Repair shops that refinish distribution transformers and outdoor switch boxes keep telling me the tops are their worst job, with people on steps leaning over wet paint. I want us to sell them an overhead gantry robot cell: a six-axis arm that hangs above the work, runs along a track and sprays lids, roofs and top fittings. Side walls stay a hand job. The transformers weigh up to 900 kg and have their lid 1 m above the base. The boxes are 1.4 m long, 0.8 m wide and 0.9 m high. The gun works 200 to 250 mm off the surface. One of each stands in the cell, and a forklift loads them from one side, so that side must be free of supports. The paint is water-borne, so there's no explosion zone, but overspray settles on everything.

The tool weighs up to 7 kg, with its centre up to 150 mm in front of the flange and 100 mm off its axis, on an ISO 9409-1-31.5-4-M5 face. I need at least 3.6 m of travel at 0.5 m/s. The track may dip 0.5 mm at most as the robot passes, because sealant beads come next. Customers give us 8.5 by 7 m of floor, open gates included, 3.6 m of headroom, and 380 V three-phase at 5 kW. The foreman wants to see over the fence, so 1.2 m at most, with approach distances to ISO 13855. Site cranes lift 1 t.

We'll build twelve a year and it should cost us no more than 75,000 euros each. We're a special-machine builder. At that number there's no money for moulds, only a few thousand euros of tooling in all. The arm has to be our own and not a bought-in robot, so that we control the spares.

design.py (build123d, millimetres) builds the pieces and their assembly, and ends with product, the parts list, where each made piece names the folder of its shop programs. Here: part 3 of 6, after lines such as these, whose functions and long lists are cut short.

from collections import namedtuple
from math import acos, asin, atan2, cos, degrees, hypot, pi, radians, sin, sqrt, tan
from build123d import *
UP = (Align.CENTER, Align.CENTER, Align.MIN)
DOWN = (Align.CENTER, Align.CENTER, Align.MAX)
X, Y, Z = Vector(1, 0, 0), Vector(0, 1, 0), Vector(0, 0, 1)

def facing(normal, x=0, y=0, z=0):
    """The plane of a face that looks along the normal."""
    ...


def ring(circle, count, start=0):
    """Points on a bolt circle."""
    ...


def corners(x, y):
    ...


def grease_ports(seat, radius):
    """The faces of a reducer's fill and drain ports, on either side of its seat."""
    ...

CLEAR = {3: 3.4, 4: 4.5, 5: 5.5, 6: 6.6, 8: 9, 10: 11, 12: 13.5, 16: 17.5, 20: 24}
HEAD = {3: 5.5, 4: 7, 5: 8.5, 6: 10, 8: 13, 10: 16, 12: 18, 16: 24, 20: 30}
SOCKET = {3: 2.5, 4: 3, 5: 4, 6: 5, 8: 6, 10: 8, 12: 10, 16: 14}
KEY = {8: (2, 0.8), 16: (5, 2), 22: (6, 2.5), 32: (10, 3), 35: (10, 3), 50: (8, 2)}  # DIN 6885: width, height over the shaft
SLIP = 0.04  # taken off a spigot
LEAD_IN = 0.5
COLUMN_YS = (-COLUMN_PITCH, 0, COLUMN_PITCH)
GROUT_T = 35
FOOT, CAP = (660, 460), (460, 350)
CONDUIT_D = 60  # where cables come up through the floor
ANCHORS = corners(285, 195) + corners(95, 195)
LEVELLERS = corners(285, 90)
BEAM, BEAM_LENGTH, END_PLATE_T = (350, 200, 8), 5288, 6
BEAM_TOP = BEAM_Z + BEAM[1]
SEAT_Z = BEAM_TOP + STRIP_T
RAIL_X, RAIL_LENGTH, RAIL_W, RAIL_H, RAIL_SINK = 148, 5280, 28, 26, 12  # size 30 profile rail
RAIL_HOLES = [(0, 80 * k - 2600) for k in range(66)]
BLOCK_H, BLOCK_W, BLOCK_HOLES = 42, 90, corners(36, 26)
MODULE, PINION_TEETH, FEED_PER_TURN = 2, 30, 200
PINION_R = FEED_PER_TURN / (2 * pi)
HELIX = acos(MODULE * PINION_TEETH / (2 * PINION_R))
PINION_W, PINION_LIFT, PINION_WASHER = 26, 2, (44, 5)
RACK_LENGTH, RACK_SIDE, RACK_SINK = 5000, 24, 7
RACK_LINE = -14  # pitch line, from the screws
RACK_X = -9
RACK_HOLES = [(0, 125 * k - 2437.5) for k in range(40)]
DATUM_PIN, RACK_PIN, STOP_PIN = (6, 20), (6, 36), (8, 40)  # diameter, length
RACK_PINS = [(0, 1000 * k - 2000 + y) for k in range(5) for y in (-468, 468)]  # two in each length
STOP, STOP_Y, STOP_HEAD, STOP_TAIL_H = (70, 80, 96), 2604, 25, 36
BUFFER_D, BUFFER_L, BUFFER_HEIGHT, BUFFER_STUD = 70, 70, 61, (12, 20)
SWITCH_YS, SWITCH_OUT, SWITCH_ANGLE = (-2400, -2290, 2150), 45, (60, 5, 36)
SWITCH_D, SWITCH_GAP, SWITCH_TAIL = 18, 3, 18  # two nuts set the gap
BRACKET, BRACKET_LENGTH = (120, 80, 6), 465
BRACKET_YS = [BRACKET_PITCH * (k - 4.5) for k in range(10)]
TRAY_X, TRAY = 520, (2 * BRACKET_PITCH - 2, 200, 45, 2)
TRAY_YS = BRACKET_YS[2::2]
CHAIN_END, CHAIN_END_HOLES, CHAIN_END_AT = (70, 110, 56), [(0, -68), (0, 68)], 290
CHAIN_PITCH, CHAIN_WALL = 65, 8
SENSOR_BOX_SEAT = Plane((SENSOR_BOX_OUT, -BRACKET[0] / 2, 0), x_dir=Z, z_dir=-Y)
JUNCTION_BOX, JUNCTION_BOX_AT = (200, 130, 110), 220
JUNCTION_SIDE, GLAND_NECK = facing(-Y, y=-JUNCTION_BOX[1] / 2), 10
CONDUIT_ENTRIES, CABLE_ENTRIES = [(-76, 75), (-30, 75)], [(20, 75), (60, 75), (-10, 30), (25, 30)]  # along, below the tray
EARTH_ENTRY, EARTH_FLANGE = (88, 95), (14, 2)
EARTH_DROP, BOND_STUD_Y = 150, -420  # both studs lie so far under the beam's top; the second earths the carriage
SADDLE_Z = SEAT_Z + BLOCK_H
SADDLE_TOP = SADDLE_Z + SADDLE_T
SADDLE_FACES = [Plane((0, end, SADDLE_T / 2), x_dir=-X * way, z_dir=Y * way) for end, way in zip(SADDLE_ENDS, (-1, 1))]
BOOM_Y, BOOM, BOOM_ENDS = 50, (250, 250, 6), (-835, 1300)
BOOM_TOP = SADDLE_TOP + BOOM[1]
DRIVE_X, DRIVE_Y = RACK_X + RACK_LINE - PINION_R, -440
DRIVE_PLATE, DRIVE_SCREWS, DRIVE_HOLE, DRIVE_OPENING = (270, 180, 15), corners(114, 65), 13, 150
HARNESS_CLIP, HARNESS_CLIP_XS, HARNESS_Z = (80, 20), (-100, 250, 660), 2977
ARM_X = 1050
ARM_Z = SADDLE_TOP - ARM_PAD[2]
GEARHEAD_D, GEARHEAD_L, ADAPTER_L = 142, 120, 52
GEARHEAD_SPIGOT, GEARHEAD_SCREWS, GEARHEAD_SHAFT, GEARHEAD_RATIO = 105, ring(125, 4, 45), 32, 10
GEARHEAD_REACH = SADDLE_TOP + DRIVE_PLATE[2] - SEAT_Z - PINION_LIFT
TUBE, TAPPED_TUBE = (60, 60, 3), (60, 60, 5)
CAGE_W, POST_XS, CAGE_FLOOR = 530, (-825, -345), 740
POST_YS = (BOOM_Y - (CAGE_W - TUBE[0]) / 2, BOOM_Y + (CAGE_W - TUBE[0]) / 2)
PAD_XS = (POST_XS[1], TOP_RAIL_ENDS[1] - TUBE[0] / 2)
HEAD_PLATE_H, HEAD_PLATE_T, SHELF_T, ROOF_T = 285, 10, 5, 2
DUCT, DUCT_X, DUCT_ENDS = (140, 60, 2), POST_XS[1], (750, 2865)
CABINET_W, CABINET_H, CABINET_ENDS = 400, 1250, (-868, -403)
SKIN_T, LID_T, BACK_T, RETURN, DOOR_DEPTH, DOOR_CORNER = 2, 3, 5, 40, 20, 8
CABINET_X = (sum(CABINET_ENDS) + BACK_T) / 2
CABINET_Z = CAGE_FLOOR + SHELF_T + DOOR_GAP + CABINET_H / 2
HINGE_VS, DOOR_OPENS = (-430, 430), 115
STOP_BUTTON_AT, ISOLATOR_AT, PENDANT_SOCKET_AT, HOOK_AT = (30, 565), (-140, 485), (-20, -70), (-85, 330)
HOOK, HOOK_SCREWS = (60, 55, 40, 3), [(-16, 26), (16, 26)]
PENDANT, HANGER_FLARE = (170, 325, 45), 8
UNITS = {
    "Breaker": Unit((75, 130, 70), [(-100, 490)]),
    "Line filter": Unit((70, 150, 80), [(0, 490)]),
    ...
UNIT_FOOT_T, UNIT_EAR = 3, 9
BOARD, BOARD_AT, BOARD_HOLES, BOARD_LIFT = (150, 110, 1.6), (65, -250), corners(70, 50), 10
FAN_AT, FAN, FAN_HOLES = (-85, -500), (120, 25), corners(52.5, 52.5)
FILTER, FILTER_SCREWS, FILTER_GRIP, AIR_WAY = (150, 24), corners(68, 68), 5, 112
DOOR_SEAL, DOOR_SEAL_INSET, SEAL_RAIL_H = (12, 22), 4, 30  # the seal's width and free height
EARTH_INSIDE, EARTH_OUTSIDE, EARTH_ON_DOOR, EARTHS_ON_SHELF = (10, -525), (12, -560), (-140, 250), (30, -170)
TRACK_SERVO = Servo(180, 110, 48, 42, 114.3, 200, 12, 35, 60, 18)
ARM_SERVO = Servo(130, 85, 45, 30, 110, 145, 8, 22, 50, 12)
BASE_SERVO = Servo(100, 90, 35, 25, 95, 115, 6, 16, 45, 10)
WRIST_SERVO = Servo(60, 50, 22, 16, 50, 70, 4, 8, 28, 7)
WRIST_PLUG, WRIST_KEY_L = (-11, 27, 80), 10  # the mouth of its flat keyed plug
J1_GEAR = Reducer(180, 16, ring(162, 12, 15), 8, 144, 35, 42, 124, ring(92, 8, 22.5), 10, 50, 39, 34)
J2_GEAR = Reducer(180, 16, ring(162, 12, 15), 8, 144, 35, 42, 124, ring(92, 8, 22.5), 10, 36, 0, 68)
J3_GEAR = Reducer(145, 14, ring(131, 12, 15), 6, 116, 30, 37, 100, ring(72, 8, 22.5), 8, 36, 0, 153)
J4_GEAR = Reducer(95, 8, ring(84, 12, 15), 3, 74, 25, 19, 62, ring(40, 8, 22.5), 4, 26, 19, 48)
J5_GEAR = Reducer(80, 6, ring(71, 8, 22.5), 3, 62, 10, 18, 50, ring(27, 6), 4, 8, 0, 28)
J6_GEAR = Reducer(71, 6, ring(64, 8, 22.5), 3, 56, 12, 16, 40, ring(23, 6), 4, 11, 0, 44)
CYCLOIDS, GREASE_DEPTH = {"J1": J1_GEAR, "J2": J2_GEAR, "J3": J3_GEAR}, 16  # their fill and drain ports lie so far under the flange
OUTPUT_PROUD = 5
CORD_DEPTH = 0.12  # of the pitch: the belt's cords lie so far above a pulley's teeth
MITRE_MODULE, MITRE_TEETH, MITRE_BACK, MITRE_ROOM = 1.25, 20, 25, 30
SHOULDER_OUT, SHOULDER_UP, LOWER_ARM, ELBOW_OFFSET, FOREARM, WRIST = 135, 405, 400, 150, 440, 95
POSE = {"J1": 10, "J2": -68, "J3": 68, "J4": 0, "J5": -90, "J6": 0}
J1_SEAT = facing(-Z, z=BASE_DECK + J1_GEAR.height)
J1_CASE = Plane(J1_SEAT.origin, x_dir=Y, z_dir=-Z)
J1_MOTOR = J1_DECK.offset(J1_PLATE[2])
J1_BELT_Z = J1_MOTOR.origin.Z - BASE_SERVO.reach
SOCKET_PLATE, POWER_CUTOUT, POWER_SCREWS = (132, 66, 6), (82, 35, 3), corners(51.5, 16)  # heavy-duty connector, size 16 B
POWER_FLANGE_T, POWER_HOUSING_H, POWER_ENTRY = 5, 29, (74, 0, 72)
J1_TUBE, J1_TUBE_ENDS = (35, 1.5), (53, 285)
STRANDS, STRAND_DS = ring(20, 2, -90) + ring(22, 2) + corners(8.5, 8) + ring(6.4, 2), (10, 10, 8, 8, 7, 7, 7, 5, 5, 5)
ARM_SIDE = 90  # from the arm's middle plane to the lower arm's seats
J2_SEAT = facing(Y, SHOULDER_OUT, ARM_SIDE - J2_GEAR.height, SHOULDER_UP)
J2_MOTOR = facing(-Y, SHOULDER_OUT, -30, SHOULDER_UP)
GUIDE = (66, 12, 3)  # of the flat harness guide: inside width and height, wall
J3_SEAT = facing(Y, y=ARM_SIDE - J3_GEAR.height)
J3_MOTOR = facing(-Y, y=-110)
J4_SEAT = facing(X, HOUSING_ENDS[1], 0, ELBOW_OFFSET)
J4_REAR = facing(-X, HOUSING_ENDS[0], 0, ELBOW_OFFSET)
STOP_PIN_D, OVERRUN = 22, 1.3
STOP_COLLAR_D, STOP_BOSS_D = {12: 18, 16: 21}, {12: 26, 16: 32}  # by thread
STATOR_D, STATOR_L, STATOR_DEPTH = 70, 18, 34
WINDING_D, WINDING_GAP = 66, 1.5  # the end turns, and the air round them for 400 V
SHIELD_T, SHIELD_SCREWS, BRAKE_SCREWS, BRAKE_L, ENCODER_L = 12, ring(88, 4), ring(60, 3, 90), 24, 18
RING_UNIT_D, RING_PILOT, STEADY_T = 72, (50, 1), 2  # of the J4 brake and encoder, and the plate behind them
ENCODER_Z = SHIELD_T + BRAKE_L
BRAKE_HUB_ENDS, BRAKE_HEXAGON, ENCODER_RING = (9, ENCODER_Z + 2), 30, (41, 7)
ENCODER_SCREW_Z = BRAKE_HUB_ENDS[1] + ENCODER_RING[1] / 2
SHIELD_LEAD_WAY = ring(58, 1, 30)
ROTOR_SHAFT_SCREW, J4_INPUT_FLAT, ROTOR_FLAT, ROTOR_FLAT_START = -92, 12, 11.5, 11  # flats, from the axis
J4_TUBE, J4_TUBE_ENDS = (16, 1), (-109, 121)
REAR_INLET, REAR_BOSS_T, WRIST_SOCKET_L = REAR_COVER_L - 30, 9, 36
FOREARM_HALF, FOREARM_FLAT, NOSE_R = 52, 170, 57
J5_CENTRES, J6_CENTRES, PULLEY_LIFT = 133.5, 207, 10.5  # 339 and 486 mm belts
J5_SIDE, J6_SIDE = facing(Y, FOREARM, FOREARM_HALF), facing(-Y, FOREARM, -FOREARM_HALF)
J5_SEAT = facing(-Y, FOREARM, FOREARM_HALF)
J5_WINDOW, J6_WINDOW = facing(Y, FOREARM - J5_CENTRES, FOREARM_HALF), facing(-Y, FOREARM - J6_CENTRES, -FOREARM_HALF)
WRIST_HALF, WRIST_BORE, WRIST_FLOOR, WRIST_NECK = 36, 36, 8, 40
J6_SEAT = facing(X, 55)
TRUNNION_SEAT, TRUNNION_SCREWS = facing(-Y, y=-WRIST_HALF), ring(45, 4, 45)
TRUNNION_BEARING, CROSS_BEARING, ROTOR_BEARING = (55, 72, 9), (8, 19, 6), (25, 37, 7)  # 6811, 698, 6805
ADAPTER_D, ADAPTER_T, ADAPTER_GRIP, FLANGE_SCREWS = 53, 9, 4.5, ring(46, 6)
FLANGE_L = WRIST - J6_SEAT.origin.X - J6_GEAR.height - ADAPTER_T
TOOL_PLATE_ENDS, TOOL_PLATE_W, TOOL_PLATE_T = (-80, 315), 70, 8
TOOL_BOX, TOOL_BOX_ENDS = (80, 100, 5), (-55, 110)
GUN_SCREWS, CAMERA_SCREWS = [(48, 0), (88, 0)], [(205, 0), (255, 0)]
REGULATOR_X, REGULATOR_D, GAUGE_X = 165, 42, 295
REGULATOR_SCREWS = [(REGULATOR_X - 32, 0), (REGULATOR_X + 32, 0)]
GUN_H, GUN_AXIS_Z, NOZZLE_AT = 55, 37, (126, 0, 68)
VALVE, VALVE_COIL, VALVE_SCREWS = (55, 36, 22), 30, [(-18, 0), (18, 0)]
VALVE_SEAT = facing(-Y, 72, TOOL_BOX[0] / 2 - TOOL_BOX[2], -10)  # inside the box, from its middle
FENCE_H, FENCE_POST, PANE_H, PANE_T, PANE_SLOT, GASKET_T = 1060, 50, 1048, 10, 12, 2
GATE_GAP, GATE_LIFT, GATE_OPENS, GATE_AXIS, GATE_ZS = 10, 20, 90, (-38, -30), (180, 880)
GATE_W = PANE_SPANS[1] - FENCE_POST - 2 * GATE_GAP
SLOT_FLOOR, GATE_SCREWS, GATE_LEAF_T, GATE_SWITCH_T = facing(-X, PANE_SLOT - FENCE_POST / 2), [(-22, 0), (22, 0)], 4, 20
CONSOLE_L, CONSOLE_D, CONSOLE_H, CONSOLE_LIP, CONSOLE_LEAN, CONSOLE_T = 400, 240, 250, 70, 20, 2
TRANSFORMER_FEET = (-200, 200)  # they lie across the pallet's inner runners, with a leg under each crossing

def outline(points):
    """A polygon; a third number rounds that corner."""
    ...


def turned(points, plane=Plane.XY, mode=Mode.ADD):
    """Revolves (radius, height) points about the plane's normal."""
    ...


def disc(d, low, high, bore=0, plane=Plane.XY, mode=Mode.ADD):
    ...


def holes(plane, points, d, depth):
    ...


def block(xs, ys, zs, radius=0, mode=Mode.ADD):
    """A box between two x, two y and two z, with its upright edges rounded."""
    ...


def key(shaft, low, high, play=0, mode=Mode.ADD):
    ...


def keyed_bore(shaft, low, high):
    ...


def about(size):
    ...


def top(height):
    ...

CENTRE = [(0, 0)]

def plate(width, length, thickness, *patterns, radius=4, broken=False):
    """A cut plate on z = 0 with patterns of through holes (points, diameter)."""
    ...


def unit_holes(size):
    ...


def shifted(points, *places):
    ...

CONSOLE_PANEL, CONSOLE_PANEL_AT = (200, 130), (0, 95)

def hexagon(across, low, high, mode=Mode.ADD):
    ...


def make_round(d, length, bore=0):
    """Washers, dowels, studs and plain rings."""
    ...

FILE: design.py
def make_grout_bed():
    return plate(*FOOT, GROUT_T, (ANCHORS, 20), (LEVELLERS, 16), (CENTRE, CONDUIT_D), radius=15)


def make_grommet(d, grip):
    with BuildPart() as part:
        r = d / 2
        turned([(r - 2.5, 3, 1), (r + 3, 3, 1.5), (r + 3, 0), (r, 0), (r, -grip), (r + 0.6, -grip), (r - 0.5, -grip - 3), (r - 2.5, -grip - 3)])
    return part.part


def make_harness_grommet():
    """Split, and pushed into the guard tube's end, it grips each strand: the harness twists in the tube and not at its plugs."""
    with BuildPart() as part:
        disc(J1_TUBE[0] - 2 * J1_TUBE[1] + 0.6, -15, 0)
        disc(J1_TUBE[0] + 3, 0, 3)
        for at, d in zip(STRANDS, STRAND_DS):
            holes(top(3), [at], d, 18)
    return part.part


def make_hole_plug(d, grip):
    with BuildPart() as part:
        r = d / 2
        turned([(0, 2), (r + 3, 2, 1), (r + 3, 0), (r, 0), (r, -grip), (r + 0.5, -grip), (r - 0.5, -grip - 3), (r - 1.5, -grip - 3), (r - 1.5, 0), (0, 0)])
    return part.part


# ======== Bought: track

def rail_bar(length, play, mode=Mode.ADD):
    w, waist, h = RAIL_W / 2 + play, 10.25 + play, RAIL_H + play
    half = [(w, 0), (w, 11.7), (waist, 15), (waist, 17.7), (w, 20.8), (w, h - 1.3), (w - 1.3, h)]
    extrude(Plane.XZ * outline(half + [(-x, z) for x, z in half[::-1]]), length / 2, both=True, mode=mode)


def make_profile_rail():
    with BuildPart() as part:
        rail_bar(RAIL_LENGTH, 0)
        with Locations(top(RAIL_H)), Locations(*RAIL_HOLES):
            CounterBoreHole(CLEAR[8] / 2, 7, RAIL_SINK)
    return part.part


def make_rail_block():
    with BuildPart() as part:
        block(about(56), about(97.4), (6, BLOCK_H - 2))
        block(about(58), about(70), (6, BLOCK_H))
        block(about(BLOCK_W), about(70), (BLOCK_H - 16, BLOCK_H))
        turned([(0, 48), (4, 48), (4, 53), (2.2, 55), (3.2, 58), (2, 60), (0, 60)], facing(-Y, z=BLOCK_H - 8))  # grease nipple
        rail_bar(100, 0.15, Mode.SUBTRACT)
        holes(top(BLOCK_H), BLOCK_HOLES, 10, 16)
    return part.part


def make_rack():
    pitch, flank = FEED_PER_TURN / PINION_TEETH, tan(radians(20)) / cos(HELIX)
    tip, root, back = RACK_LINE - MODULE, RACK_LINE + 1.25 * MODULE, RACK_LINE - MODULE + RACK_SIDE
    gap = [(root, pitch / 4 - 1.25 * MODULE * flank), (tip, pitch / 4 + MODULE * flank)]
    tooth = gap + [(x, pitch - y) for x, y in gap[::-1]]
    start, end = about(RACK_LENGTH)
    edge = [(x, start + k * pitch + y) for k in range(round(RACK_LENGTH / pitch)) for x, y in tooth]
    with BuildPart() as bores, Locations(top(RACK_SIDE)):
        with Locations(*RACK_HOLES):
            Cylinder(3.5, RACK_SIDE, align=DOWN)
            Cylinder(5.5, RACK_SINK, align=DOWN)
        with Locations(*RACK_PINS):
            Cylinder(RACK_PIN[0] / 2, RACK_SIDE, align=DOWN)
    plan = Face(Wire.make_polygon([(back, start), (root, start), *edge, (root, end), (back, end)]))
    return Solid.extrude(plan, (0, RACK_SIDE * tan(HELIX), RACK_SIDE)) - bores.part


def flank_angles(radius, module, teeth, pressure, backlash):
    """(radius, half the tooth's angle) up an involute flank."""
    def involute(angle):
        return tan(angle) - angle
    base, half = radius * cos(pressure), pi / (2 * teeth) - backlash / (2 * radius)
    radii = [radius + module * step for step in (-1.25, -0.6, 0, 0.5, 1)]
    return [(r, half + involute(pressure) - involute(acos(min(base / r, 1)))) for r in radii]


def make_pinion():
    flank = flank_angles(PINION_R, MODULE, PINION_TEETH, atan2(tan(radians(20)), cos(HELIX)), 0.12)
    tooth = [(r, -a) for r, a in flank] + flank[::-1]
    points = [(r * cos(a + 2 * pi * k / PINION_TEETH), r * sin(a + 2 * pi * k / PINION_TEETH)) for k in range(PINION_TEETH) for r, a in tooth]
    with BuildPart() as part:
        add(Solid.extrude_linear_with_rotation(outline(points).face(), (0, 0, 0), Z * PINION_W, degrees(PINION_W * tan(HELIX) / PINION_R)))
        keyed_bore(GEARHEAD_SHAFT, 0, PINION_W)
    return part.part


def make_gearhead_case():
    length = GEARHEAD_L + ADAPTER_L
    with BuildPart() as part:
        disc(GEARHEAD_SPIGOT - SLIP, -10, 0)
        disc(GEARHEAD_D, 0, GEARHEAD_L)
        for z in (35, 70, 95):
            disc(GEARHEAD_D, z, z + 1.5, GEARHEAD_D - 2, mode=Mode.SUBTRACT)
        block(about(TRACK_SERVO.frame), about(TRACK_SERVO.frame), (GEARHEAD_L, length), 10)
        holes(top(length), CENTRE, TRACK_SERVO.spigot, 6)
        holes(top(length), CENTRE, 62, length - 30)
        holes(top(30), CENTRE, 40.1, 40)
        holes(top(length), servo_holes(TRACK_SERVO), 12, 26)
        holes(facing(-Z), GEARHEAD_SCREWS, 10, 20)
    return part.part


def make_gearhead_output():
    with BuildPart() as part:
        disc(60, 30.1, 70)
        disc(40, PINION_W - GEARHEAD_REACH, 31)
        disc(GEARHEAD_SHAFT, 0.5 - GEARHEAD_REACH, 0)
        key(GEARHEAD_SHAFT, 2 - GEARHEAD_REACH, PINION_W - 2 - GEARHEAD_REACH)
        holes(facing(-Z, z=-GEARHEAD_REACH), CENTRE, 8, 22)
    return part.part


def make_gearhead_input():
    face = GEARHEAD_L + ADAPTER_L
    with BuildPart() as part:
        disc(58, 70.5, face - 8)
        keyed_bore(TRACK_SERVO.shaft, face - TRACK_SERVO.reach, face)
    return part.part


def make_buffer():
    with BuildPart() as part:
        turned([(0, 0), (BUFFER_D / 2, 0), (BUFFER_D / 2 - 2, BUFFER_L, 4), (0, BUFFER_L)])
        disc(BUFFER_STUD[0], -BUFFER_STUD[1], 0)
    return part.part


def make_lubricator():
    with BuildPart() as part:
        hexagon(17, 0, 8)
        turned([(0, -10), (5, -10), (5, 8), (22, 24, 4), (22, 100, 5), (0, 100)])
        holes(facing(-Z, z=-10), CENTRE, 4, 18)
    return part.part


def make_brush_holder():
    """Hangs under the saddle, and leads the oil through its stem into the felt."""
    with BuildPart() as part:
        hexagon(17, 0, 14)
        disc(10, -10, BLOCK_H - 2)
        holes(facing(-Z, z=-10), CENTRE, 4, BLOCK_H + 2)
        holes(facing(X, 5, 0, BLOCK_H - RACK_SIDE / 2), CENTRE, 3, 10)
    return part.part


def make_proximity_switch():
    with BuildPart() as part:
        disc(SWITCH_D, -SWITCH_TAIL, BLOCK_H - SWITCH_GAP)
        hexagon(24, 0, 4)
    return part.part


def make_harness_clip():
    width, height = HARNESS_CLIP
    with BuildPart() as part:
        disc(6, -8, 0)
        block(about(20), about(width + 10), (0, 3), 3)
        block(about(6), about(width + 4), (3, height + 5))
        block(about(6), about(width), (3, height + 3), mode=Mode.SUBTRACT)
    return part.part


def make_cable_ring(outside, inside, height):
    with BuildPart() as part:
        disc(6, -8, 0)
        hexagon(10, 0, height - inside / 2 - 0.5)
        disc(outside, *about(outside / 3), inside, facing(Y, z=height))
    return part.part


def make_harness_guide():
    """Holds the strands side by side, so low that it passes over the J1 motor."""
    width, height, wall = GUIDE
    with BuildPart() as part:
        with BuildSketch(Plane.XZ), Locations((0, wall + height / 2)):
            RectangleRounded(width + 2 * wall, height + 2 * wall, 2 * wall)
            RectangleRounded(width, height, wall, mode=Mode.SUBTRACT)
        extrude(amount=8, both=True)
        disc(6, -8, 0)
    return part.part


def make_stop_pin(thread):
    collar = STOP_COLLAR_D[thread] / 2
    with BuildPart() as part:
        disc(thread, -1.5 * thread, 0)
        turned([(0, 0), (collar, 0), (collar, 4), (STOP_PIN_D / 2, 4), (STOP_PIN_D / 2, 22, 1.5), (0, 22)])
        hexagon(SOCKET[10], 14, 22, Mode.SUBTRACT)
    return part.part


def make_edge_bush(section):
    """Pushed over the end of a guard tube at z = 0, with a bell mouth for the cables."""
    r, bore = (section[0] - SLIP) / 2, section[0] / 2 - section[1]
    with BuildPart() as part:
        turned([(r, -5), (r + 3, -5), (r + 3, 3), (bore, 3, 2.5), (bore, 0), (r, 0)])
    return part.part


def make_chain_end(links):
    """An end bracket with the links next to it that never enter the bend."""
    length, width, height = CHAIN_END
    starts = [length / 2 + CHAIN_PITCH * k for k in range(links + 1)]
    inside = about(width - 2 * CHAIN_WALL)
    with BuildPart() as part:
        add(plate(length, 156, UNIT_FOOT_T, (CHAIN_END_HOLES, CLEAR[5])))
        block((-length / 2, starts[-1]), about(width), (0, height))
        block((-length / 2, starts[-1]), inside, (UNIT_FOOT_T, height - 3), mode=Mode.SUBTRACT)
        for x in starts[:-1]:
            block((x, x + CHAIN_PITCH - 22), inside, (0, height), mode=Mode.SUBTRACT)
    return part.part


# ======== Bought: motors, reducers, belts and gears

def servo_holes(servo):
    return ring(servo.circle, 4, 45)


def servo_body(servo, low, high):
    """The square body, its corners cut away for the flange screws."""
    with BuildSketch(top(low)) as section:
        RectangleRounded(servo.frame - 2, servo.frame - 2, 4)
        with Locations(*corners(servo.frame / 2, servo.frame / 2)):
            notch = servo.frame - servo.circle / sqrt(2) + HEAD[servo.screw] + 4
            RectangleRounded(notch, notch, HEAD[servo.screw] / 2 + 2, mode=Mode.SUBTRACT)
    extrude(section.sketch, high - low)


def servo_plugs(servo):
    """The mouths of the power plug and the encoder plug."""
    return (servo.frame * 0.75, 0, servo.stator - servo.frame / 6), (servo.frame * 0.55, 0, servo.stator + servo.brake + servo.encoder / 2)


def make_servo_stator(servo):
    """The flange lies on z = 0, the shaft points to -z. The wrist motors have a tapped flange and one plug, on the encoder."""
    with BuildPart() as part:
        hole = servo.screw if servo is WRIST_SERVO else CLEAR[servo.screw]
        add(plate(servo.frame, servo.frame, servo.flange, (servo_holes(servo), hole), radius=servo.frame / 8))
        disc(servo.spigot - SLIP, -3, 0)
        servo_body(servo, servo.flange, servo.stator)
        if servo is TRACK_SERVO:  # cooling ribs
            with Locations(top(servo.flange + 8)), PolarLocations(servo.frame / 2, 4), GridLocations(0, 14, 1, 7):
                Box(12, 7, servo.stator - servo.flange - 16, align=UP, mode=Mode.SUBTRACT)
        if servo is not WRIST_SERVO:
            out, _, height = servo_plugs(servo)[0]
            disc(servo.frame / 4, 0, out, plane=facing(X, z=height))
        disc(servo.frame / 2 + 1, servo.flange, servo.stator - 6, mode=Mode.SUBTRACT)
        disc(servo.shaft + 0.1, -3, servo.stator, mode=Mode.SUBTRACT)
    return part.part


def make_servo_rotor(servo):
    with BuildPart() as part:
        disc(servo.shaft, -servo.reach, servo.stator + servo.brake + 4)
        disc(servo.frame / 2, servo.flange + 0.1, servo.stator - 6.1)
        disc(servo.frame / 2, servo.stator + 2, servo.stator + 6)  # brake disc
        if servo.shaft in KEY:
            key(servo.shaft, 2 - servo.reach, -16)
        if servo is ARM_SERVO:
            holes(facing(-Z, z=-servo.reach), CENTRE, 6, 16)
    return part.part


def make_servo_brake(servo):
    with BuildPart() as part:
        servo_body(servo, servo.stator, servo.stator + servo.brake)
        chamfer(part.edges().group_by(Axis.Z)[-1], 1.5)
        disc(servo.frame / 2 + 2, servo.stator, servo.stator + 6.3, mode=Mode.SUBTRACT)
        disc(servo.shaft + 1, servo.stator, servo.stator + servo.brake, mode=Mode.SUBTRACT)
    return part.part


def make_servo_encoder(servo):
    low, r = servo.stator + servo.brake, min(0.4 * servo.frame, 50)
    with BuildPart() as part:
        turned([(servo.shaft / 2 + 1, low), (r, low), (r - 1, low + servo.encoder, 4), (0, low + servo.encoder), (0, low + 5), (servo.shaft / 2 + 1, low + 5)])
        if servo is not WRIST_SERVO:
            out, _, height = servo_plugs(servo)[1]
            disc(servo.encoder * 0.6, r - 8, out, plane=facing(X, z=height))
        else:
            x, y, z = WRIST_PLUG
            block((x + 8, -x), (y - 8, y + 4), (z - 6, z + 6), 1)
            block((x, 0), (y - 3.5, y + 3.5), (z - 5, z + 5), 1)
    return part.part


def make_reducer_seal(gear):
    section, mouth = (gear.body - gear.output_d) / 4, gear.height - OUTPUT_PROUD
    with BuildPart() as part:
        disc(gear.output_d + 2 * section, mouth - section, mouth, gear.output_d)
    return part.part


def input_seal_seats(gear):
    """In the case's back, and in the output's face."""
    return top(-gear.depth), top(gear.height - 9)


def make_input_seal(gear):
    return make_round(gear.shaft + 12, 7, gear.shaft)


def make_reducer_case(gear):
    """The flange seats on z = 0, the output looks up."""
    with BuildPart() as part:
        disc(gear.body - SLIP, -gear.depth, gear.height - OUTPUT_PROUD)
        chamfer(part.edges().filter_by(GeomType.CIRCLE), LEAD_IN)
        disc(gear.flange_d, 0, gear.flange_t)
        holes(top(gear.flange_t), gear.holes, CLEAR[gear.screw], gear.flange_t)
        disc(gear.output_d + 0.2, 2, gear.height, mode=Mode.SUBTRACT)
        disc(gear.shaft + 0.2, -gear.depth, 2, mode=Mode.SUBTRACT)
        add(make_reducer_seal(gear), mode=Mode.SUBTRACT)
        if gear in CYCLOIDS.values():
            add(input_seal_seats(gear)[0] * make_input_seal(gear), mode=Mode.SUBTRACT)
            for port in grease_ports(Plane.XY, gear.body / 2):
                holes(port, CENTRE, 6, 12)
    return part.part


def make_reducer_output(gear):
    r, nose, bore = gear.output_d / 2, (gear.output_d - SLIP) / 2, gear.shaft / 2 + 0.3
    step, face = gear.height - OUTPUT_PROUD, gear.height
    with BuildPart() as part:
        turned([(bore, 2.1), (r, 2.1), (r, step), (nose, step + 1), (nose, face - LEAD_IN), (nose - LEAD_IN, face), (bore, face)])
        holes(top(face), gear.output_holes, gear.output_screw, 2.2 * gear.output_screw)
        if gear in CYCLOIDS.values():
            add(input_seal_seats(gear)[1] * make_input_seal(gear), mode=Mode.SUBTRACT)
    return part.part


def make_reducer_input(gear):
    """J1's passes out through the output to its pulley; those of J2 and J3 take the motor's keyed shaft.
    J4's has two flats, J5's a key for its pulley, J6's a key and a shoulder for its mitre gear."""
    end = J1_SEAT.origin.Z - J1_BELT_Z if gear is J1_GEAR else gear.height - 2
    with BuildPart() as part:
        disc(gear.shaft - SLIP / 2 * (gear is J4_GEAR), -gear.reach, end, gear.bore)
        if gear is J1_GEAR:
            key(gear.shaft, end - 28, end - 2)
        if gear is J2_GEAR or gear is J3_GEAR:
            keyed_bore(ARM_SERVO.shaft, -gear.reach, ARM_SERVO.reach - 10 - gear.reach)
            disc(CLEAR[6], -gear.reach, end, mode=Mode.SUBTRACT)
            disc(12, ARM_SERVO.reach - gear.reach, end, mode=Mode.SUBTRACT)
        if gear is J4_GEAR:
            with Locations(*[facing(way, z=8 - gear.reach).offset(J4_INPUT_FLAT) for way in (X, -Y)]):
                Box(16, 16, 2, align=UP, mode=Mode.SUBTRACT)
        if gear is J5_GEAR:
            key(8, 2 - gear.reach, 2 + WRIST_KEY_L - gear.reach)
        if gear is J6_GEAR:
            disc(gear.shaft, -gear.reach, MITRE_BACK - J6_SEAT.origin.X, 8, mode=Mode.SUBTRACT)
            key(8, 2 - gear.reach, 2 + WRIST_KEY_L - gear.reach)
    return part.part


def make_frameless_stator():
    with BuildPart() as part:
        disc(STATOR_D - SLIP, 0, STATOR_L, 51)
        disc(WINDING_D, -5, STATOR_L + 5, 52)
    return part.part


def ring_unit(length, room_d, room_l):
    """The case of the J4 brake or encoder, with the room for its turning part."""
    disc(RING_UNIT_D - SLIP, 0, length, 36)
    disc(room_d, 1, 1 + room_l, mode=Mode.SUBTRACT)
    holes(top(length), BRAKE_SCREWS, CLEAR[3], length)
    holes(top(length), SHIELD_LEAD_WAY, 7, length)

def flatted_bore(low, high, flat_from):
    disc(ROTOR_BEARING[0], low, high, mode=Mode.SUBTRACT)
    block((ROTOR_FLAT + SLIP, ROTOR_BEARING[0] / 2 + 0.5), about(10), (flat_from, high))


def make_ring_brake():
    with BuildPart() as part:
        ring_unit(BRAKE_L, 48, 6)
        holes(top(BRAKE_L), CENTRE, RING_PILOT[0], RING_PILOT[1] + 0.5)
    return part.part


def make_brake_hub():
    """Stands on the bearing's inner ring, keyed by the shaft's flat."""
    with BuildPart() as part:
        disc(28.5, *BRAKE_HUB_ENDS)
        hexagon(BRAKE_HEXAGON, SHIELD_T + 0.5, SHIELD_T + 9)
        flatted_bore(*BRAKE_HUB_ENDS, ROTOR_FLAT_START + 1)
    return part.part


def make_brake_disc():
    """Floats on the hub's hexagon, so that the armature clamps it on both faces."""
    with BuildPart() as part:
        disc(46, 0, 5.6)
        hexagon(BRAKE_HEXAGON + SLIP, 0, 5.6, Mode.SUBTRACT)
    return part.part


def make_ring_encoder():
    """Carries the keyed plug of the J4 drive; the hole in its side leads to the ring's set screw."""
    with BuildPart() as part:
        ring_unit(ENCODER_L, ENCODER_RING[0] + 1, ENCODER_RING[1] + 2)
        disc(RING_PILOT[0] - SLIP, -RING_PILOT[1], 0, 36)
        disc(11, 0, 12, 7, facing(Z, *SHIELD_LEAD_WAY[0], ENCODER_L))
        holes(facing(X, RING_UNIT_D / 2, 0, ENCODER_SCREW_Z - ENCODER_Z), CENTRE, 5, 17)
    return part.part


def make_encoder_ring():
    with BuildPart() as part:
        disc(ENCODER_RING[0], 0, ENCODER_RING[1])
        flatted_bore(0, ENCODER_RING[1], 0)
        holes(facing(X, ENCODER_RING[0] / 2, 0, ENCODER_RING[1] / 2), CENTRE, 3, 10)
    return part.part


def make_steady_bush():
    with BuildPart() as part:
        disc(J4_TUBE[0] + 2 + SLIP, -5, 0, J4_TUBE[0] + 0.3)
        disc(J4_TUBE[0] + 8, 0, 1, J4_TUBE[0] + 0.3)
    return part.part


def pitch_radius(pulley):
    return pulley.pitch * pulley.teeth / (2 * pi)


def make_pulley(pulley):
    """The teeth and flanges lie above z = 0, the hub above them; its set screw comes from +y."""
    r = pitch_radius(pulley) - CORD_DEPTH * pulley.pitch
    with BuildPart() as part:
        with BuildSketch():
            Circle(r)
            with PolarLocations(r - 0.1 * pulley.pitch, pulley.teeth):
                Circle(0.31 * pulley.pitch, mode=Mode.SUBTRACT)
        extrude(amount=pulley.width)
        for low in (end * (pulley.width - 1) for end in pulley.flanges):
            disc(2 * r + 1.4 * pulley.pitch, low, low + 1)
        disc(pulley.hub_d, pulley.width, pulley.width + pulley.hub_l)
        keyed_bore(pulley.bore, 0, pulley.width + pulley.hub_l)
        holes(facing(Y, 0, pulley.hub_d / 2, pulley.width + pulley.hub_l / 2), CENTRE, pulley.screw, pulley.hub_d / 2)
    return part.part


def make_belt(driven, driver, centres, width):
    """The belt's back, round the driven pulley at the origin and the driver toward -x."""
    with BuildPart() as part:
        for lift, mode in ((0.25, Mode.ADD), (-CORD_DEPTH, Mode.SUBTRACT)):
            big, small = (pitch_radius(p) + lift * p.pitch for p in (driven, driver))
            a = asin((big - small) / centres)
            near, far = (-big * sin(a), big * cos(a)), (-centres - small * sin(a), small * cos(a))
            with BuildSketch(top((driven.width - width) / 2)):
                with BuildLine():
                    ThreePointArc(near, (big, 0), (near[0], -near[1]))
                    Line((near[0], -near[1]), (far[0], -far[1]))
                    ThreePointArc((far[0], -far[1]), (-centres - small, 0), far)
                    Line(far, near)
                make_face()
            extrude(amount=width, mode=mode)
    return part.part


def make_mitre_gear():
    """The cones' apex is the origin, the hub lies toward +z."""
    r, slope = MITRE_MODULE * MITRE_TEETH / 2, sqrt(0.5)
    back_cone = flank_angles(r / slope, MITRE_MODULE, MITRE_TEETH / slope, radians(20), 0.08)
    flank = [(s * slope, a / slope, 2 * r - s * slope) for s, a in [(back_cone[0][0] - 0.5, back_cone[0][1]), *back_cone[1:]]]
    heel = [Vector(x, x * a, z) for x, a, z in [(x, -a, z) for x, a, z in flank] + flank[::-1]]
    root, toe = back_cone[0][0] * slope, 0.72
    with BuildPart() as tooth:
        loft([Face(Wire.make_polygon([p * size for p in heel])) for size in (toe, 1)], ruled=True)
    with BuildPart() as part:
        turned([(0, toe * (2 * r - root)), (toe * root, toe * (2 * r - root)), (root, 2 * r - root), (9, 2 * r - 9), (9, MITRE_BACK), (0, MITRE_BACK)])
        with PolarLocations(0, MITRE_TEETH):
            add(tooth.part)
        keyed_bore(8, 0, MITRE_BACK)
        holes(facing(Y, 0, 9, MITRE_BACK - 4), CENTRE, 3, 9)
    return part.part


# ======== Bought: electrics and tool

def make_unit(size):
    """A cased unit on a foot with two screw holes, with a raised panel on its front."""
    w, h, depth = size
    with BuildPart() as part:
        add(plate(w, h + 4 * UNIT_EAR, UNIT_FOOT_T, (unit_holes(size), CLEAR[5])))
        block(about(w), about(h), (0, depth - 8), 4)
        block(about(w - 12), about(h - 12), (0, depth))
    return part.part


def make_junction_box():
    with BuildPart() as part:
        add(make_unit(JUNCTION_BOX))
        holes(JUNCTION_SIDE, CONDUIT_ENTRIES, 32, GLAND_NECK + 3)
        holes(JUNCTION_SIDE, CABLE_ENTRIES, 20, GLAND_NECK + 3)
    return part.part


def make_light_curtain(curtain):
    """The bar with its head, between the two caps of its guard frame; its window looks along +x."""
    w, h, depth = curtain.size
    with BuildPart() as part:
        add(plate(w, h + 4 * UNIT_EAR, UNIT_FOOT_T, (unit_holes(curtain.size), CLEAR[5])))
        block(about(w), about(h), (0, depth))
        block(about(w), about(h - 10), (UNIT_FOOT_T, depth - 8), mode=Mode.SUBTRACT)
        block(about(w - 6), about(h), (18, 44))
        block(about(w), (h / 2 - 70, h / 2 - 10), (12, 50))
        block((w / 2 - 4, w / 2), about(h - 20), (24, 38), mode=Mode.SUBTRACT)
    return part.part


def make_earth_stud():
    """A weld stud whose flange, kept bare, takes the ring terminal."""
    with BuildPart() as part:
        disc(EARTH_FLANGE[0], 0, EARTH_FLANGE[1])
        disc(6, 0, 12)
    return part.part


def make_fan():
    side, depth = FAN
    with BuildPart() as part:
        add(plate(side, side, depth, (FAN_HOLES, CLEAR[4]), (CENTRE, side - 6)))
        disc(44, 0, depth)
        block(about(side - 2), about(5), (0, 3))
        with Locations((0, 0, depth / 2 + 1)), PolarLocations(37, 7):
            Box(34, 24, 1.5, rotation=(35, 0, 0))
    return part.part


def make_air_filter(roof=False):
    """A cassette for a filter mat. The inlet's has louvres in its face; the outlet's has a closed roof and openings round its sides."""
    side, depth = FILTER
    room = about(AIR_WAY + 8)
    with BuildPart() as part:
        add(plate(side, side, depth, (FILTER_SCREWS, CLEAR[4]), radius=6))
        holes(top(depth), FILTER_SCREWS, 9, depth - FILTER_GRIP)
        block(room, room, (0, depth - 3), mode=Mode.SUBTRACT)  # the mat that fills this room is left out
        if roof:
            for xs, ys in ((about(side), about(AIR_WAY)), (about(AIR_WAY), about(side))):
                block(xs, ys, (depth - 11, depth - 3), mode=Mode.SUBTRACT)
        else:
            with Locations(top(depth - 1.5)), GridLocations(0, 11, 1, 10):
                Box(AIR_WAY, 5, 14, rotation=(-40, 0, 0), mode=Mode.SUBTRACT)
    return part.part


def make_door_seal():
    width, height = DOOR_SEAL
    with BuildPart() as part:
        for inset, mode in ((DOOR_SEAL_INSET, Mode.ADD), (DOOR_SEAL_INSET + width, Mode.SUBTRACT)):
            block(about(CABINET_W - 2 * inset), about(CABINET_H - 2 * inset), (0, height), 4, mode)
    return part.part


def panel_neck(d=22, length=14, bore=0):
    """The threaded neck that passes through a panel at z = 0."""
    disc(d, -length, 0, bore)


def make_gland(thread, bore):
    r = thread / 2 + 1.5
    with BuildPart() as part:
        hexagon(thread + 4, 0, 5)
        turned([(0, 5), (r, 5), (r, 22, 3), (0, 22)])
        panel_neck(thread, GLAND_NECK)
        Hole(bore / 2)
    return part.part


def make_stop_button():
    with BuildPart() as part:
        turned([(0, 0), (15, 0), (15, 10), (10, 10), (10, 22), (20, 22), (20, 34, 8), (0, 36)])
        panel_neck(length=40)
    return part.part


def make_push_button():
    with BuildPart() as part:
        turned([(0, 0), (14.5, 0), (14.5, 11, 1.5), (11.5, 11), (11.5, 12.5), (0, 13)])
        panel_neck(length=40)
    return part.part


def make_selector():
    with BuildPart() as part:
        add(make_push_button())
        block(about(5), about(20), (11, 28), 2)
    return part.part


def make_beacon():
    with BuildPart() as part:
        turned([(0, 0), (25, 0), (25, 48, 10), (0, 48)])
        panel_neck()
    return part.part


def make_isolator():
    with BuildPart() as part:
        block(about(75), about(90), (0, 22), 8)
        disc(58, 22, 32)
        block(about(16), about(80), (32, 55), 6)
        panel_neck(length=50)
    return part.part


def make_pendant_socket():
    with BuildPart() as part:
        block(about(44), (-30, 30), (0, 42), 8)
        disc(30, 30, 110, plane=facing(-Y, z=24))
        panel_neck(length=20)
    return part.part


def make_base_socket():
    with BuildPart() as part:
        disc(38, 0, 6)
        disc(34, 6, 56)
        panel_neck(32, 12)
    return part.part


def make_power_socket():
    w, h, r = POWER_CUTOUT
    with BuildPart() as part:
        add(plate(113, 43, POWER_FLANGE_T, (POWER_SCREWS, CLEAR[4])))
        block(about(93), about(43), (0, POWER_HOUSING_H), 5)
        block(about(w - 2), about(h - 2), (-SOCKET_PLATE[2] - 2, 0), r)
    return part.part


def make_power_plug():
    """A hood with a side entry and two latches."""
    with BuildPart() as part:
        block(about(93), about(43), (POWER_HOUSING_H, POWER_HOUSING_H + 68), 8)
        fillet(part.edges().group_by(Axis.Z)[-1], 6)
        disc(34, 0, POWER_ENTRY[0], plane=facing(X, z=POWER_ENTRY[2]))
        with Locations(top(POWER_HOUSING_H + 8)), GridLocations(60, 0, 2, 1):
            Box(14, 51, 16)
    return part.part


def make_hose_coupling():
    with BuildPart() as part:
        hexagon(17, 0, 6)
        disc(14, -12, 24)
    return part.part


def make_wrist_socket():
    with BuildPart() as part:
        disc(21, 0, 3)
        disc(18, 3, WRIST_SOCKET_L)
        panel_neck(16, 14)
    return part.part


def make_door_lock():
    with BuildPart() as part:
        block(about(36), about(36), (0, 8), 4)
        disc(20, 8, 12)
        block(about(3), about(14), (9, 12), mode=Mode.SUBTRACT)
        disc(11.6, -DOOR_DEPTH, 0)
        disc(6, -28, 0)
    return part.part


def make_hinge_pin_half():
    """The other half's leaf meets its lug, which stops the door before the isolator reaches the cage."""
    with BuildPart() as lug:
        block((-16, 0), (-3, 3), (-40, -1))
        block((-16, -6.5), (-3, 3), (-1, 20))
    with BuildPart() as part:
        disc(12, -40, 0)
        disc(6, 0, 20)
        block((3, 22), (-7, -3), (-40, 0))
        add(lug.part, rotation=(0, 0, -DOOR_OPENS))
    return part.part


def make_hinge_socket_half():
    with BuildPart() as part:
        disc(12, 0, 40)
        block((-16, -3), (-7, -3), (0, 40))
        holes(facing(-Z), CENTRE, 6.1, 22)
    return part.part


def make_pendant():
    """Its hanger's flared pocket lies over the hook's lip, whose top is at y = 0; the screen looks to +z."""
    w, h, depth = PENDANT
    head, foot, pocket = 10, 10 - h, (HOOK[0] + 1, HOOK[3] + 0.5)
    half = [(w / 2, head, 25), (w / 2, -150, 20), (w / 2 - 14, -180, 20), (w / 2 - 14, foot, 30)]
    with BuildPart() as part:
        extrude(outline(half + [(-x, y, r) for x, y, r in half[::-1]]), depth)
        fillet(part.edges().group_by(Axis.Z)[-1], 8)
        block(about(84), (-24, 6), (-14, 0))
        with BuildSketch(facing(Y, y=-24)) as mouth:
            Rectangle(pocket[0] + 2 * HANGER_FLARE, pocket[1] + HANGER_FLARE, align=(Align.CENTER, Align.MIN))
        with BuildSketch(facing(Y, y=-10)) as throat:
            Rectangle(*pocket, align=(Align.CENTER, Align.MIN))
        loft([mouth.sketch, throat.sketch], mode=Mode.SUBTRACT)
        extrude(throat.sketch, 10, mode=Mode.SUBTRACT)
        block(about(124), (-138, -42), (depth - 2, depth), mode=Mode.SUBTRACT)
        with Locations((0, -230, depth)), GridLocations(17, 17, 7, 8):
            Box(12, 12, 3)
        with Locations((-50, -18, depth), (-20, -18, depth)):
            Cylinder(9, 10)
        with Locations((50, -18, depth)):
            Cylinder(15, 36)
        disc(22, -foot, 40 - foot, plane=facing(-Y, z=depth / 2))
    return part.part


def make_pendant_screen():
    with BuildPart() as part:
        block(about(124), (-138, -42), (PENDANT[2] - 2, PENDANT[2]))
    return part.part


def make_touch_panel():
    w, h = CONSOLE_PANEL
    with BuildPart() as part:
        block(about(w + 20), about(h + 20), (0, 6), 6)
        block(about(w - 16), about(h - 16), (5, 6), mode=Mode.SUBTRACT)
        block(about(w - 0.4), about(h - 0.4), (-32, 0), 3)
        block(about(w + 1.2), about(30), (-8, -CONSOLE_T))  # spring catches
    return part.part


def make_spray_gun():
    """Its angle head sprays along the flange's axis, the way the camera looks."""
    x, _, tip = NOZZLE_AT
    with BuildPart() as part:
        block((30, 106), about(40), (0, GUN_H), 5)
        turned([(0, -46), (18, -46, 6), (18, -12), (14, -12), (14, x), (0, x)], facing(X, z=GUN_AXIS_Z))
        turned([(0, 20), (16, 20, 2), (16, tip - 14), (18, tip - 14), (18, tip - 5, 2), (5, tip - 4), (2, tip), (0, tip)], facing(Z, x))
        holes(top(GUN_H), GUN_SCREWS, CLEAR[5], GUN_H)
        holes(top(GUN_H), GUN_SCREWS, 10, GUN_H - 10)
    return part.part


def make_camera():
    with BuildPart() as part:
        block((195, 265), about(24), (0, 26))
        with BuildSketch(Plane.XZ), Locations((215, 40)):
            SlotOverall(130, 32)
        extrude(amount=18, both=True)
        holes(top(56), CAMERA_SCREWS, CLEAR[4], 56)
        holes(top(56), CAMERA_SCREWS, 8, 48)
        holes(top(56), [(180, 0), (230, 0)], 16, 2)
    return part.part


def make_regulator():
    r = REGULATOR_D / 2
    with BuildPart() as part:
        turned([(0, -96), (r, -96, 12), (r, 40), (15, 50), (15, 70), (18, 70), (18, 108, 8), (0, 108)])
        add(plate(80, 48, 6, (shifted(REGULATOR_SCREWS, (-REGULATOR_X, 0)), CLEAR[4])))
    return part.part


def make_spray_valve():
    """Lies on z = 0 with both ports on its +x end, and its coil toward +y."""
    length, width, height = VALVE
    with BuildPart() as part:
        block(about(length), about(width), (0, height), 2)
        block(about(VALVE_COIL), (0, width / 2 + VALVE_COIL), (0, height), 3)
        holes(facing(-Z), VALVE_SCREWS, 4, 10)
    return part.part


def make_gauge():
    with BuildPart() as part:
        disc(8, -TOOL_PLATE_T, 0)
        disc(10, 0, 40)
        hexagon(14, 0, 8)
        disc(42, -11, 11, plane=facing(Y, z=52))
    return part.part


def make_pane(pane_span):
    with BuildPart() as part:
        block(about(pane_span - FENCE_POST + 2 * (PANE_SLOT - GASKET_T - 1)), about(PANE_T), (GASKET_T, GASKET_T + PANE_H))
    return part.part


def make_gate_pane():
    with BuildPart() as part:
        block(about(GATE_W), about(PANE_T), (GATE_LIFT, GASKET_T + PANE_H))
    return part.part


def slot_fitting(thickness, ys):
    """A block on the outer face of the post at the origin, keyed in its slot and screwed to the slot's floor."""
    face = -FENCE_POST / 2
    block((face - thickness, face), ys, about(70))
    block((face, face + PANE_SLOT), about(PANE_T + 2 * GASKET_T - 0.4), about(70))
    holes(SLOT_FLOOR.offset(PANE_SLOT + thickness), GATE_SCREWS, CLEAR[6], PANE_SLOT + thickness)


def glass_clamp(way):
    """Grips the edge of the gate, which lies that way along y from the post at the origin."""
    edge = FENCE_POST / 2 + GATE_GAP
    block(about(PANE_T + 12), sorted((way * (edge - 6), way * (edge + 55))), (0, 60))
    block(about(PANE_T - SLIP), sorted((way * edge, way * (edge + 55))), (0, 60), mode=Mode.SUBTRACT)


def make_gate_hinge_pin():
    x, y = GATE_AXIS
    with BuildPart() as part:
        slot_fitting(GATE_LEAF_T, (y, 14))
        block((x - 24, -FENCE_POST / 2), (y, y + 14), (-35, -1))
        block((x - 24, x - 9), (y + 4, y + 14), (-1, 20))  # stop
        turned([(0, -35), (8, -35), (8, 0), (4, 0), (4, 27), (3, 28), (0, 28)], facing(Z, x, y))
    return part.part


def make_gate_hinge_clamp():
    x, y = GATE_AXIS
    with BuildPart() as part:
        disc(16, 0, 60, plane=facing(Z, x, y))
        block((x - 4, x + 4), (y - 40, y), (0, 60))
        block((x, 0), (y - 40, y - 28), (0, 60))
        glass_clamp(-1)
        holes(facing(-Z, x, y), CENTRE, 8.1, 30)
    return part.part


def make_gate_switch():
    with BuildPart() as part:
        slot_fitting(GATE_SWITCH_T, about(36))
        holes(SLOT_FLOOR.offset(PANE_SLOT + GATE_SWITCH_T), GATE_SCREWS, 11, GATE_SWITCH_T - GATE_LEAF_T)
    return part.part


def make_gate_handle():
    """Its coded magnet closes on the face of the switch."""
    face, edge = -FENCE_POST / 2 - GATE_SWITCH_T, FENCE_POST / 2 + GATE_GAP
    with BuildPart() as part:
        block((face - 8, face), (-15, edge + 20), (0, 60))
        block((face, 0), (edge + 8, edge + 20), (0, 60))
        turned([(0, 0), (7, 0), (7, 14), (16, 20, 3), (16, 32, 5), (0, 32)], facing(-X, face - 8, edge, 30))
        glass_clamp(1)
    return part.part


def make_glazing_gasket():
    """Lines a slot of the post at the origin; the pane stands on its closed end."""
    back = FENCE_POST / 2 - PANE_SLOT
    with BuildPart() as part:
        block((back, FENCE_POST / 2), about(PANE_T + 2 * GASKET_T), (0, FENCE_H))
        block((back + GASKET_T, FENCE_POST), about(PANE_T), (GASKET_T, FENCE_H), mode=Mode.SUBTRACT)
    return part.part


# ======== The work

def make_transformer():
    with BuildPart() as part:
        for x in TRANSFORMER_FEET:
            block((x - 40, x + 40), about(900), (0, 100))
        block(about(560), about(940), (100, 960), 40)
        block(about(640), about(1020), (960, 985), 20)
        with Locations(top(950)), GridLocations(600, 120, 2, 9):  # the lid's bolts
            Cylinder(10, 50, align=UP)
        with Locations(top(950)), GridLocations(120, 980, 4, 2):
            Cylinder(10, 50, align=UP)
        for x, y in corners(200, 380):  # lifting eyes
            disc(80, -8, 8, 44, facing(Y, x, y, 1015))
        with BuildSketch(*[Plane.XZ.offset(38 * k) for k in range(-11, 12)]), Locations((0, 545)):  # cooling tubes
            RectangleRounded(1000, 770, 130)
            RectangleRounded(940, 710, 100, mode=Mode.SUBTRACT)
        extrude(amount=10, both=True)
        block((-504, -496), about(880), (520, 545))
        block((-504, -496), (-60, 70), (610, 710))  # rating plate
        disc(270, -500, -480, plane=facing(X, 0, 440, 1210))  # conservator
        block((-512, -500), (422, 458), (1115, 1305))  # oil gauge
        disc(240, -480, 300, plane=facing(X, 0, 440, 1210))
        for x in (-300, 100):
            block((x, x + 40), (430, 450), (985, 1120))
        for y in (-300, -80, 140):  # bushings
            turned([(0, 985), *[(r, 985 + 20 * k) for k, r in enumerate((30, 30, 55, 30, 55, 30, 55, 25, 8, 8))], (0, 1165)], facing(Z, 60, y))
    return part.part


def make_equipment_box():
    with BuildPart() as part:
        block(about(1320), about(700), (0, 780), 6)
        block(about(1240), (-350, -346), (50, 740), mode=Mode.SUBTRACT)
        block(about(1260), about(640), (780, 810))
        extrude(Plane.YZ * outline([(-400, 810), (400, 810), (400, 840), (0, 890), (-400, 840)]), 700, both=True)
        disc(70, -7, 7, 40, facing(Y, 420, 0, 915))  # lifting eye
        block((110, 240), (-400, -346), (530, 770), 10)  # the switch's drive and handle
        disc(26, 0, 140, plane=facing(X, 200, -385, 550))
    return part.part


# ======== Where things stand

def on(frame, plane, points=CENTRE, lift=0):
    """Places on a face of something that stands at frame."""
    return [frame * plane.location * Pos(x, y, lift) for x, y in points]


def on_all(frames, plane, points=CENTRE, lift=0):
    return [at for frame in frames for at in on(frame, plane, points, lift)]


FLIP, FLOOR = Rot(180, 0, 0), Pos()
ALONG_X, ALONG_Y = Rot(0, 90, 0), Rot(-90, 0, 0)
AT_COLUMNS = [Pos(0, y, 0) for y in COLUMN_YS]
AT_RAILS = [Pos(x, 0, SEAT_Z) for x in (-RAIL_X, RAIL_X)]
AT_RACK = Pos(RACK_X, 0, SEAT_Z)
AT_STOPS = [Rot(0, 0, turn) * Pos(0, STOP_Y, SEAT_Z) for turn in (180, 0)]
AT_SWITCHES = [Plane((-BEAM[0] / 2, y, SEAT_Z), x_dir=-Z, z_dir=Y).location for y in SWITCH_YS]
AT_TRAYS = [Pos(TRAY_X, y, BEAM_TOP) * Rot(0, 0, 90) for y in TRAY_YS]
AT_CHAIN_ENDS = [AT_TRAYS[1] * Pos(CHAIN_END_AT, 0, TRAY[3]), Pos(TRAY_X, BOOM_Y, BOOM_TOP) * Rot(0, 0, 90)]
AT_BRACKETS = [Pos(BEAM[0] / 2, y, BEAM_TOP - BRACKET[1] / 2) for y in BRACKET_YS]
AT_SENSOR_BOX = AT_BRACKETS[0] * SENSOR_BOX_SEAT.location
AT_JUNCTION_BOX = AT_TRAYS[0] * Pos(JUNCTION_BOX_AT, 0, 0) * FLIP
AT_SADDLE, AT_BOOM = Pos(0, 0, SADDLE_Z), Pos(0, BOOM_Y, BOOM_TOP - BOOM[1] / 2)
AT_STRIKERS = [AT_SADDLE * face.location for face in SADDLE_FACES]
AT_PADS = [Pos(x, BOOM_Y, BOOM_TOP) for x in PAD_XS]
AT_DRIVE = Pos(DRIVE_X, DRIVE_Y, SADDLE_TOP)
AT_GEARHEAD = AT_DRIVE * Pos(0, 0, DRIVE_PLATE[2])
AT_OUTPUT = AT_GEARHEAD * Rot(0, 0, degrees(PINION_LIFT * tan(HELIX) / PINION_R))
AT_DUCT = Pos(DUCT_X, POST_YS[0] - (TUBE[1] + DUCT[1]) / 2, DUCT_ENDS[0])
AT_BACK = Plane((CABINET_ENDS[1] + BACK_T, BOOM_Y, CABINET_Z), x_dir=-Y, z_dir=-X).location
AT_LID = Pos(CABINET_X, BOOM_Y, CABINET_Z + CABINET_H / 2 - LID_T)
AT_FILTERS = [AT_BACK * Pos(*FAN_AT, 0) * FLIP, AT_LID * Pos(0, 0, LID_T)]
AT_DOOR = Plane((CABINET_ENDS[0] - DOOR_DEPTH, BOOM_Y, CABINET_Z), x_dir=-Y, z_dir=-X).location
AT_SIDES = [Plane((sum(CABINET_ENDS) / 2, BOOM_Y - s * CABINET_W / 2, CABINET_Z), x_dir=Z * s, z_dir=Y * s).location for s in (1, -1)]
AT_HINGES = [Pos(CABINET_ENDS[0], BOOM_Y + CABINET_W / 2 + 7, CABINET_Z + v) for v in HINGE_VS]
AT_HOOK = AT_DOOR * Pos(*HOOK_AT, HOOK[1] / 2) * Plane((0, 0, 0), x_dir=-X, z_dir=Y).location
AT_PENDANT = AT_DOOR * Pos(HOOK_AT[0], HOOK_AT[1] + HOOK[2], HOOK[1])
AT_BOARD = AT_BACK * Pos(*BOARD_AT, BACK_T + BOARD_LIFT)
AT_EARTHS = [AT_BACK * Pos(*EARTH_INSIDE, BACK_T), AT_BACK * Pos(*EARTH_OUTSIDE, 0) * FLIP, AT_DOOR * Pos(*EARTH_ON_DOOR, -SKIN_T) * FLIP,
             *[Pos(POST_XS[1], BOOM_Y + y, CAGE_FLOOR + SHELF_T) for y in EARTHS_ON_SHELF]]
AT_BEAM_EARTHS = [facing(X, BEAM[0] / 2, y, BEAM_TOP - EARTH_DROP).location for y in (AT_JUNCTION_BOX.position.Y + EARTH_ENTRY[0], BOND_STUD_Y)]
AT_UNITS = {name: on(AT_BACK, top(BACK_T), unit.places) for name, unit in UNITS.items()}

AT_BASE = Pos(ARM_X, BOOM_Y, ARM_Z) * Rot(0, 180, 0)
AT_TURRET = AT_BASE * Rot(0, 0, POSE["J1"])
AT_SHOULDER = AT_TURRET * Pos(SHOULDER_OUT, 0, SHOULDER_UP) * Rot(0, POSE["J2"], 0)
AT_LOWER_ARM = AT_SHOULDER * Plane((0, ARM_SIDE, 0), x_dir=Z, z_dir=Y).location
AT_ELBOW = AT_SHOULDER * Pos(0, 0, LOWER_ARM) * Rot(0, POSE["J3"], 0)
AT_FOREARM = AT_ELBOW * Pos(0, 0, ELBOW_OFFSET) * Rot(POSE["J4"], 0, 0)
AT_WRIST = AT_FOREARM * Pos(FOREARM, 0, 0) * Rot(0, POSE["J5"], 0)
AT_FLANGE = AT_WRIST * J6_SEAT.location * Pos(0, 0, J6_GEAR.height + ADAPTER_T) * Rot(0, 0, POSE["J6"])
AT_TOOL = AT_FLANGE * Pos(0, 0, FLANGE_L)
AT_TOOL_BOX = AT_TOOL * Pos(0, 0, TOOL_PLATE_T + TOOL_BOX[1] / 2)
AT_VALVE = AT_TOOL_BOX * VALVE_SEAT.location
AT_REAR, AT_TRUNNION = AT_ELBOW * J4_REAR.location, AT_WRIST * TRUNNION_SEAT.location
AT_REDUCER = {"J1": AT_TURRET * J1_CASE.location, "J2": AT_TURRET * J2_SEAT.location, "J3": AT_ELBOW * J3_SEAT.location,
              "J4": AT_ELBOW * J4_SEAT.location, "J5": AT_FOREARM * J5_SEAT.location, "J6": AT_WRIST * J6_SEAT.location}
AT_MOTOR = {"Track": AT_GEARHEAD * Pos(0, 0, GEARHEAD_L + ADAPTER_L) * Rot(0, 0, -90), "J1": AT_BASE * J1_MOTOR.location * Rot(0, 0, 180),
            "J2": AT_TURRET * J2_MOTOR.location * Rot(0, 0, 180), "J3": AT_ELBOW * J3_MOTOR.location * Rot(0, 0, -90),
            "J5": AT_FOREARM * J5_WINDOW.location * FLIP, "J6": AT_FOREARM * J6_WINDOW.location * FLIP}
AT_CHEEKS = [AT_FOREARM * side.location for side in (J5_SIDE, J6_SIDE)]
AT_WINDOWS = [AT_FOREARM * window.location for window in (J5_WINDOW, J6_WINDOW)]
AT_WRIST_PULLEYS = [at * Pos(0, 0, PULLEY_LIFT) for at in (AT_CHEEKS[0], AT_TRUNNION * Pos(0, 0, FOREARM_HALF - WRIST_HALF), *AT_WINDOWS)]
AT_J1_PULLEYS = [AT_TURRET * Pos(0, 0, J1_BELT_Z), AT_MOTOR["J1"] * Pos(0, 0, -BASE_SERVO.reach)]
AT_MITRES = [AT_WRIST * facing(-Y).location, AT_WRIST * facing(X).location * Rot(0, 0, 180 / MITRE_TEETH)]
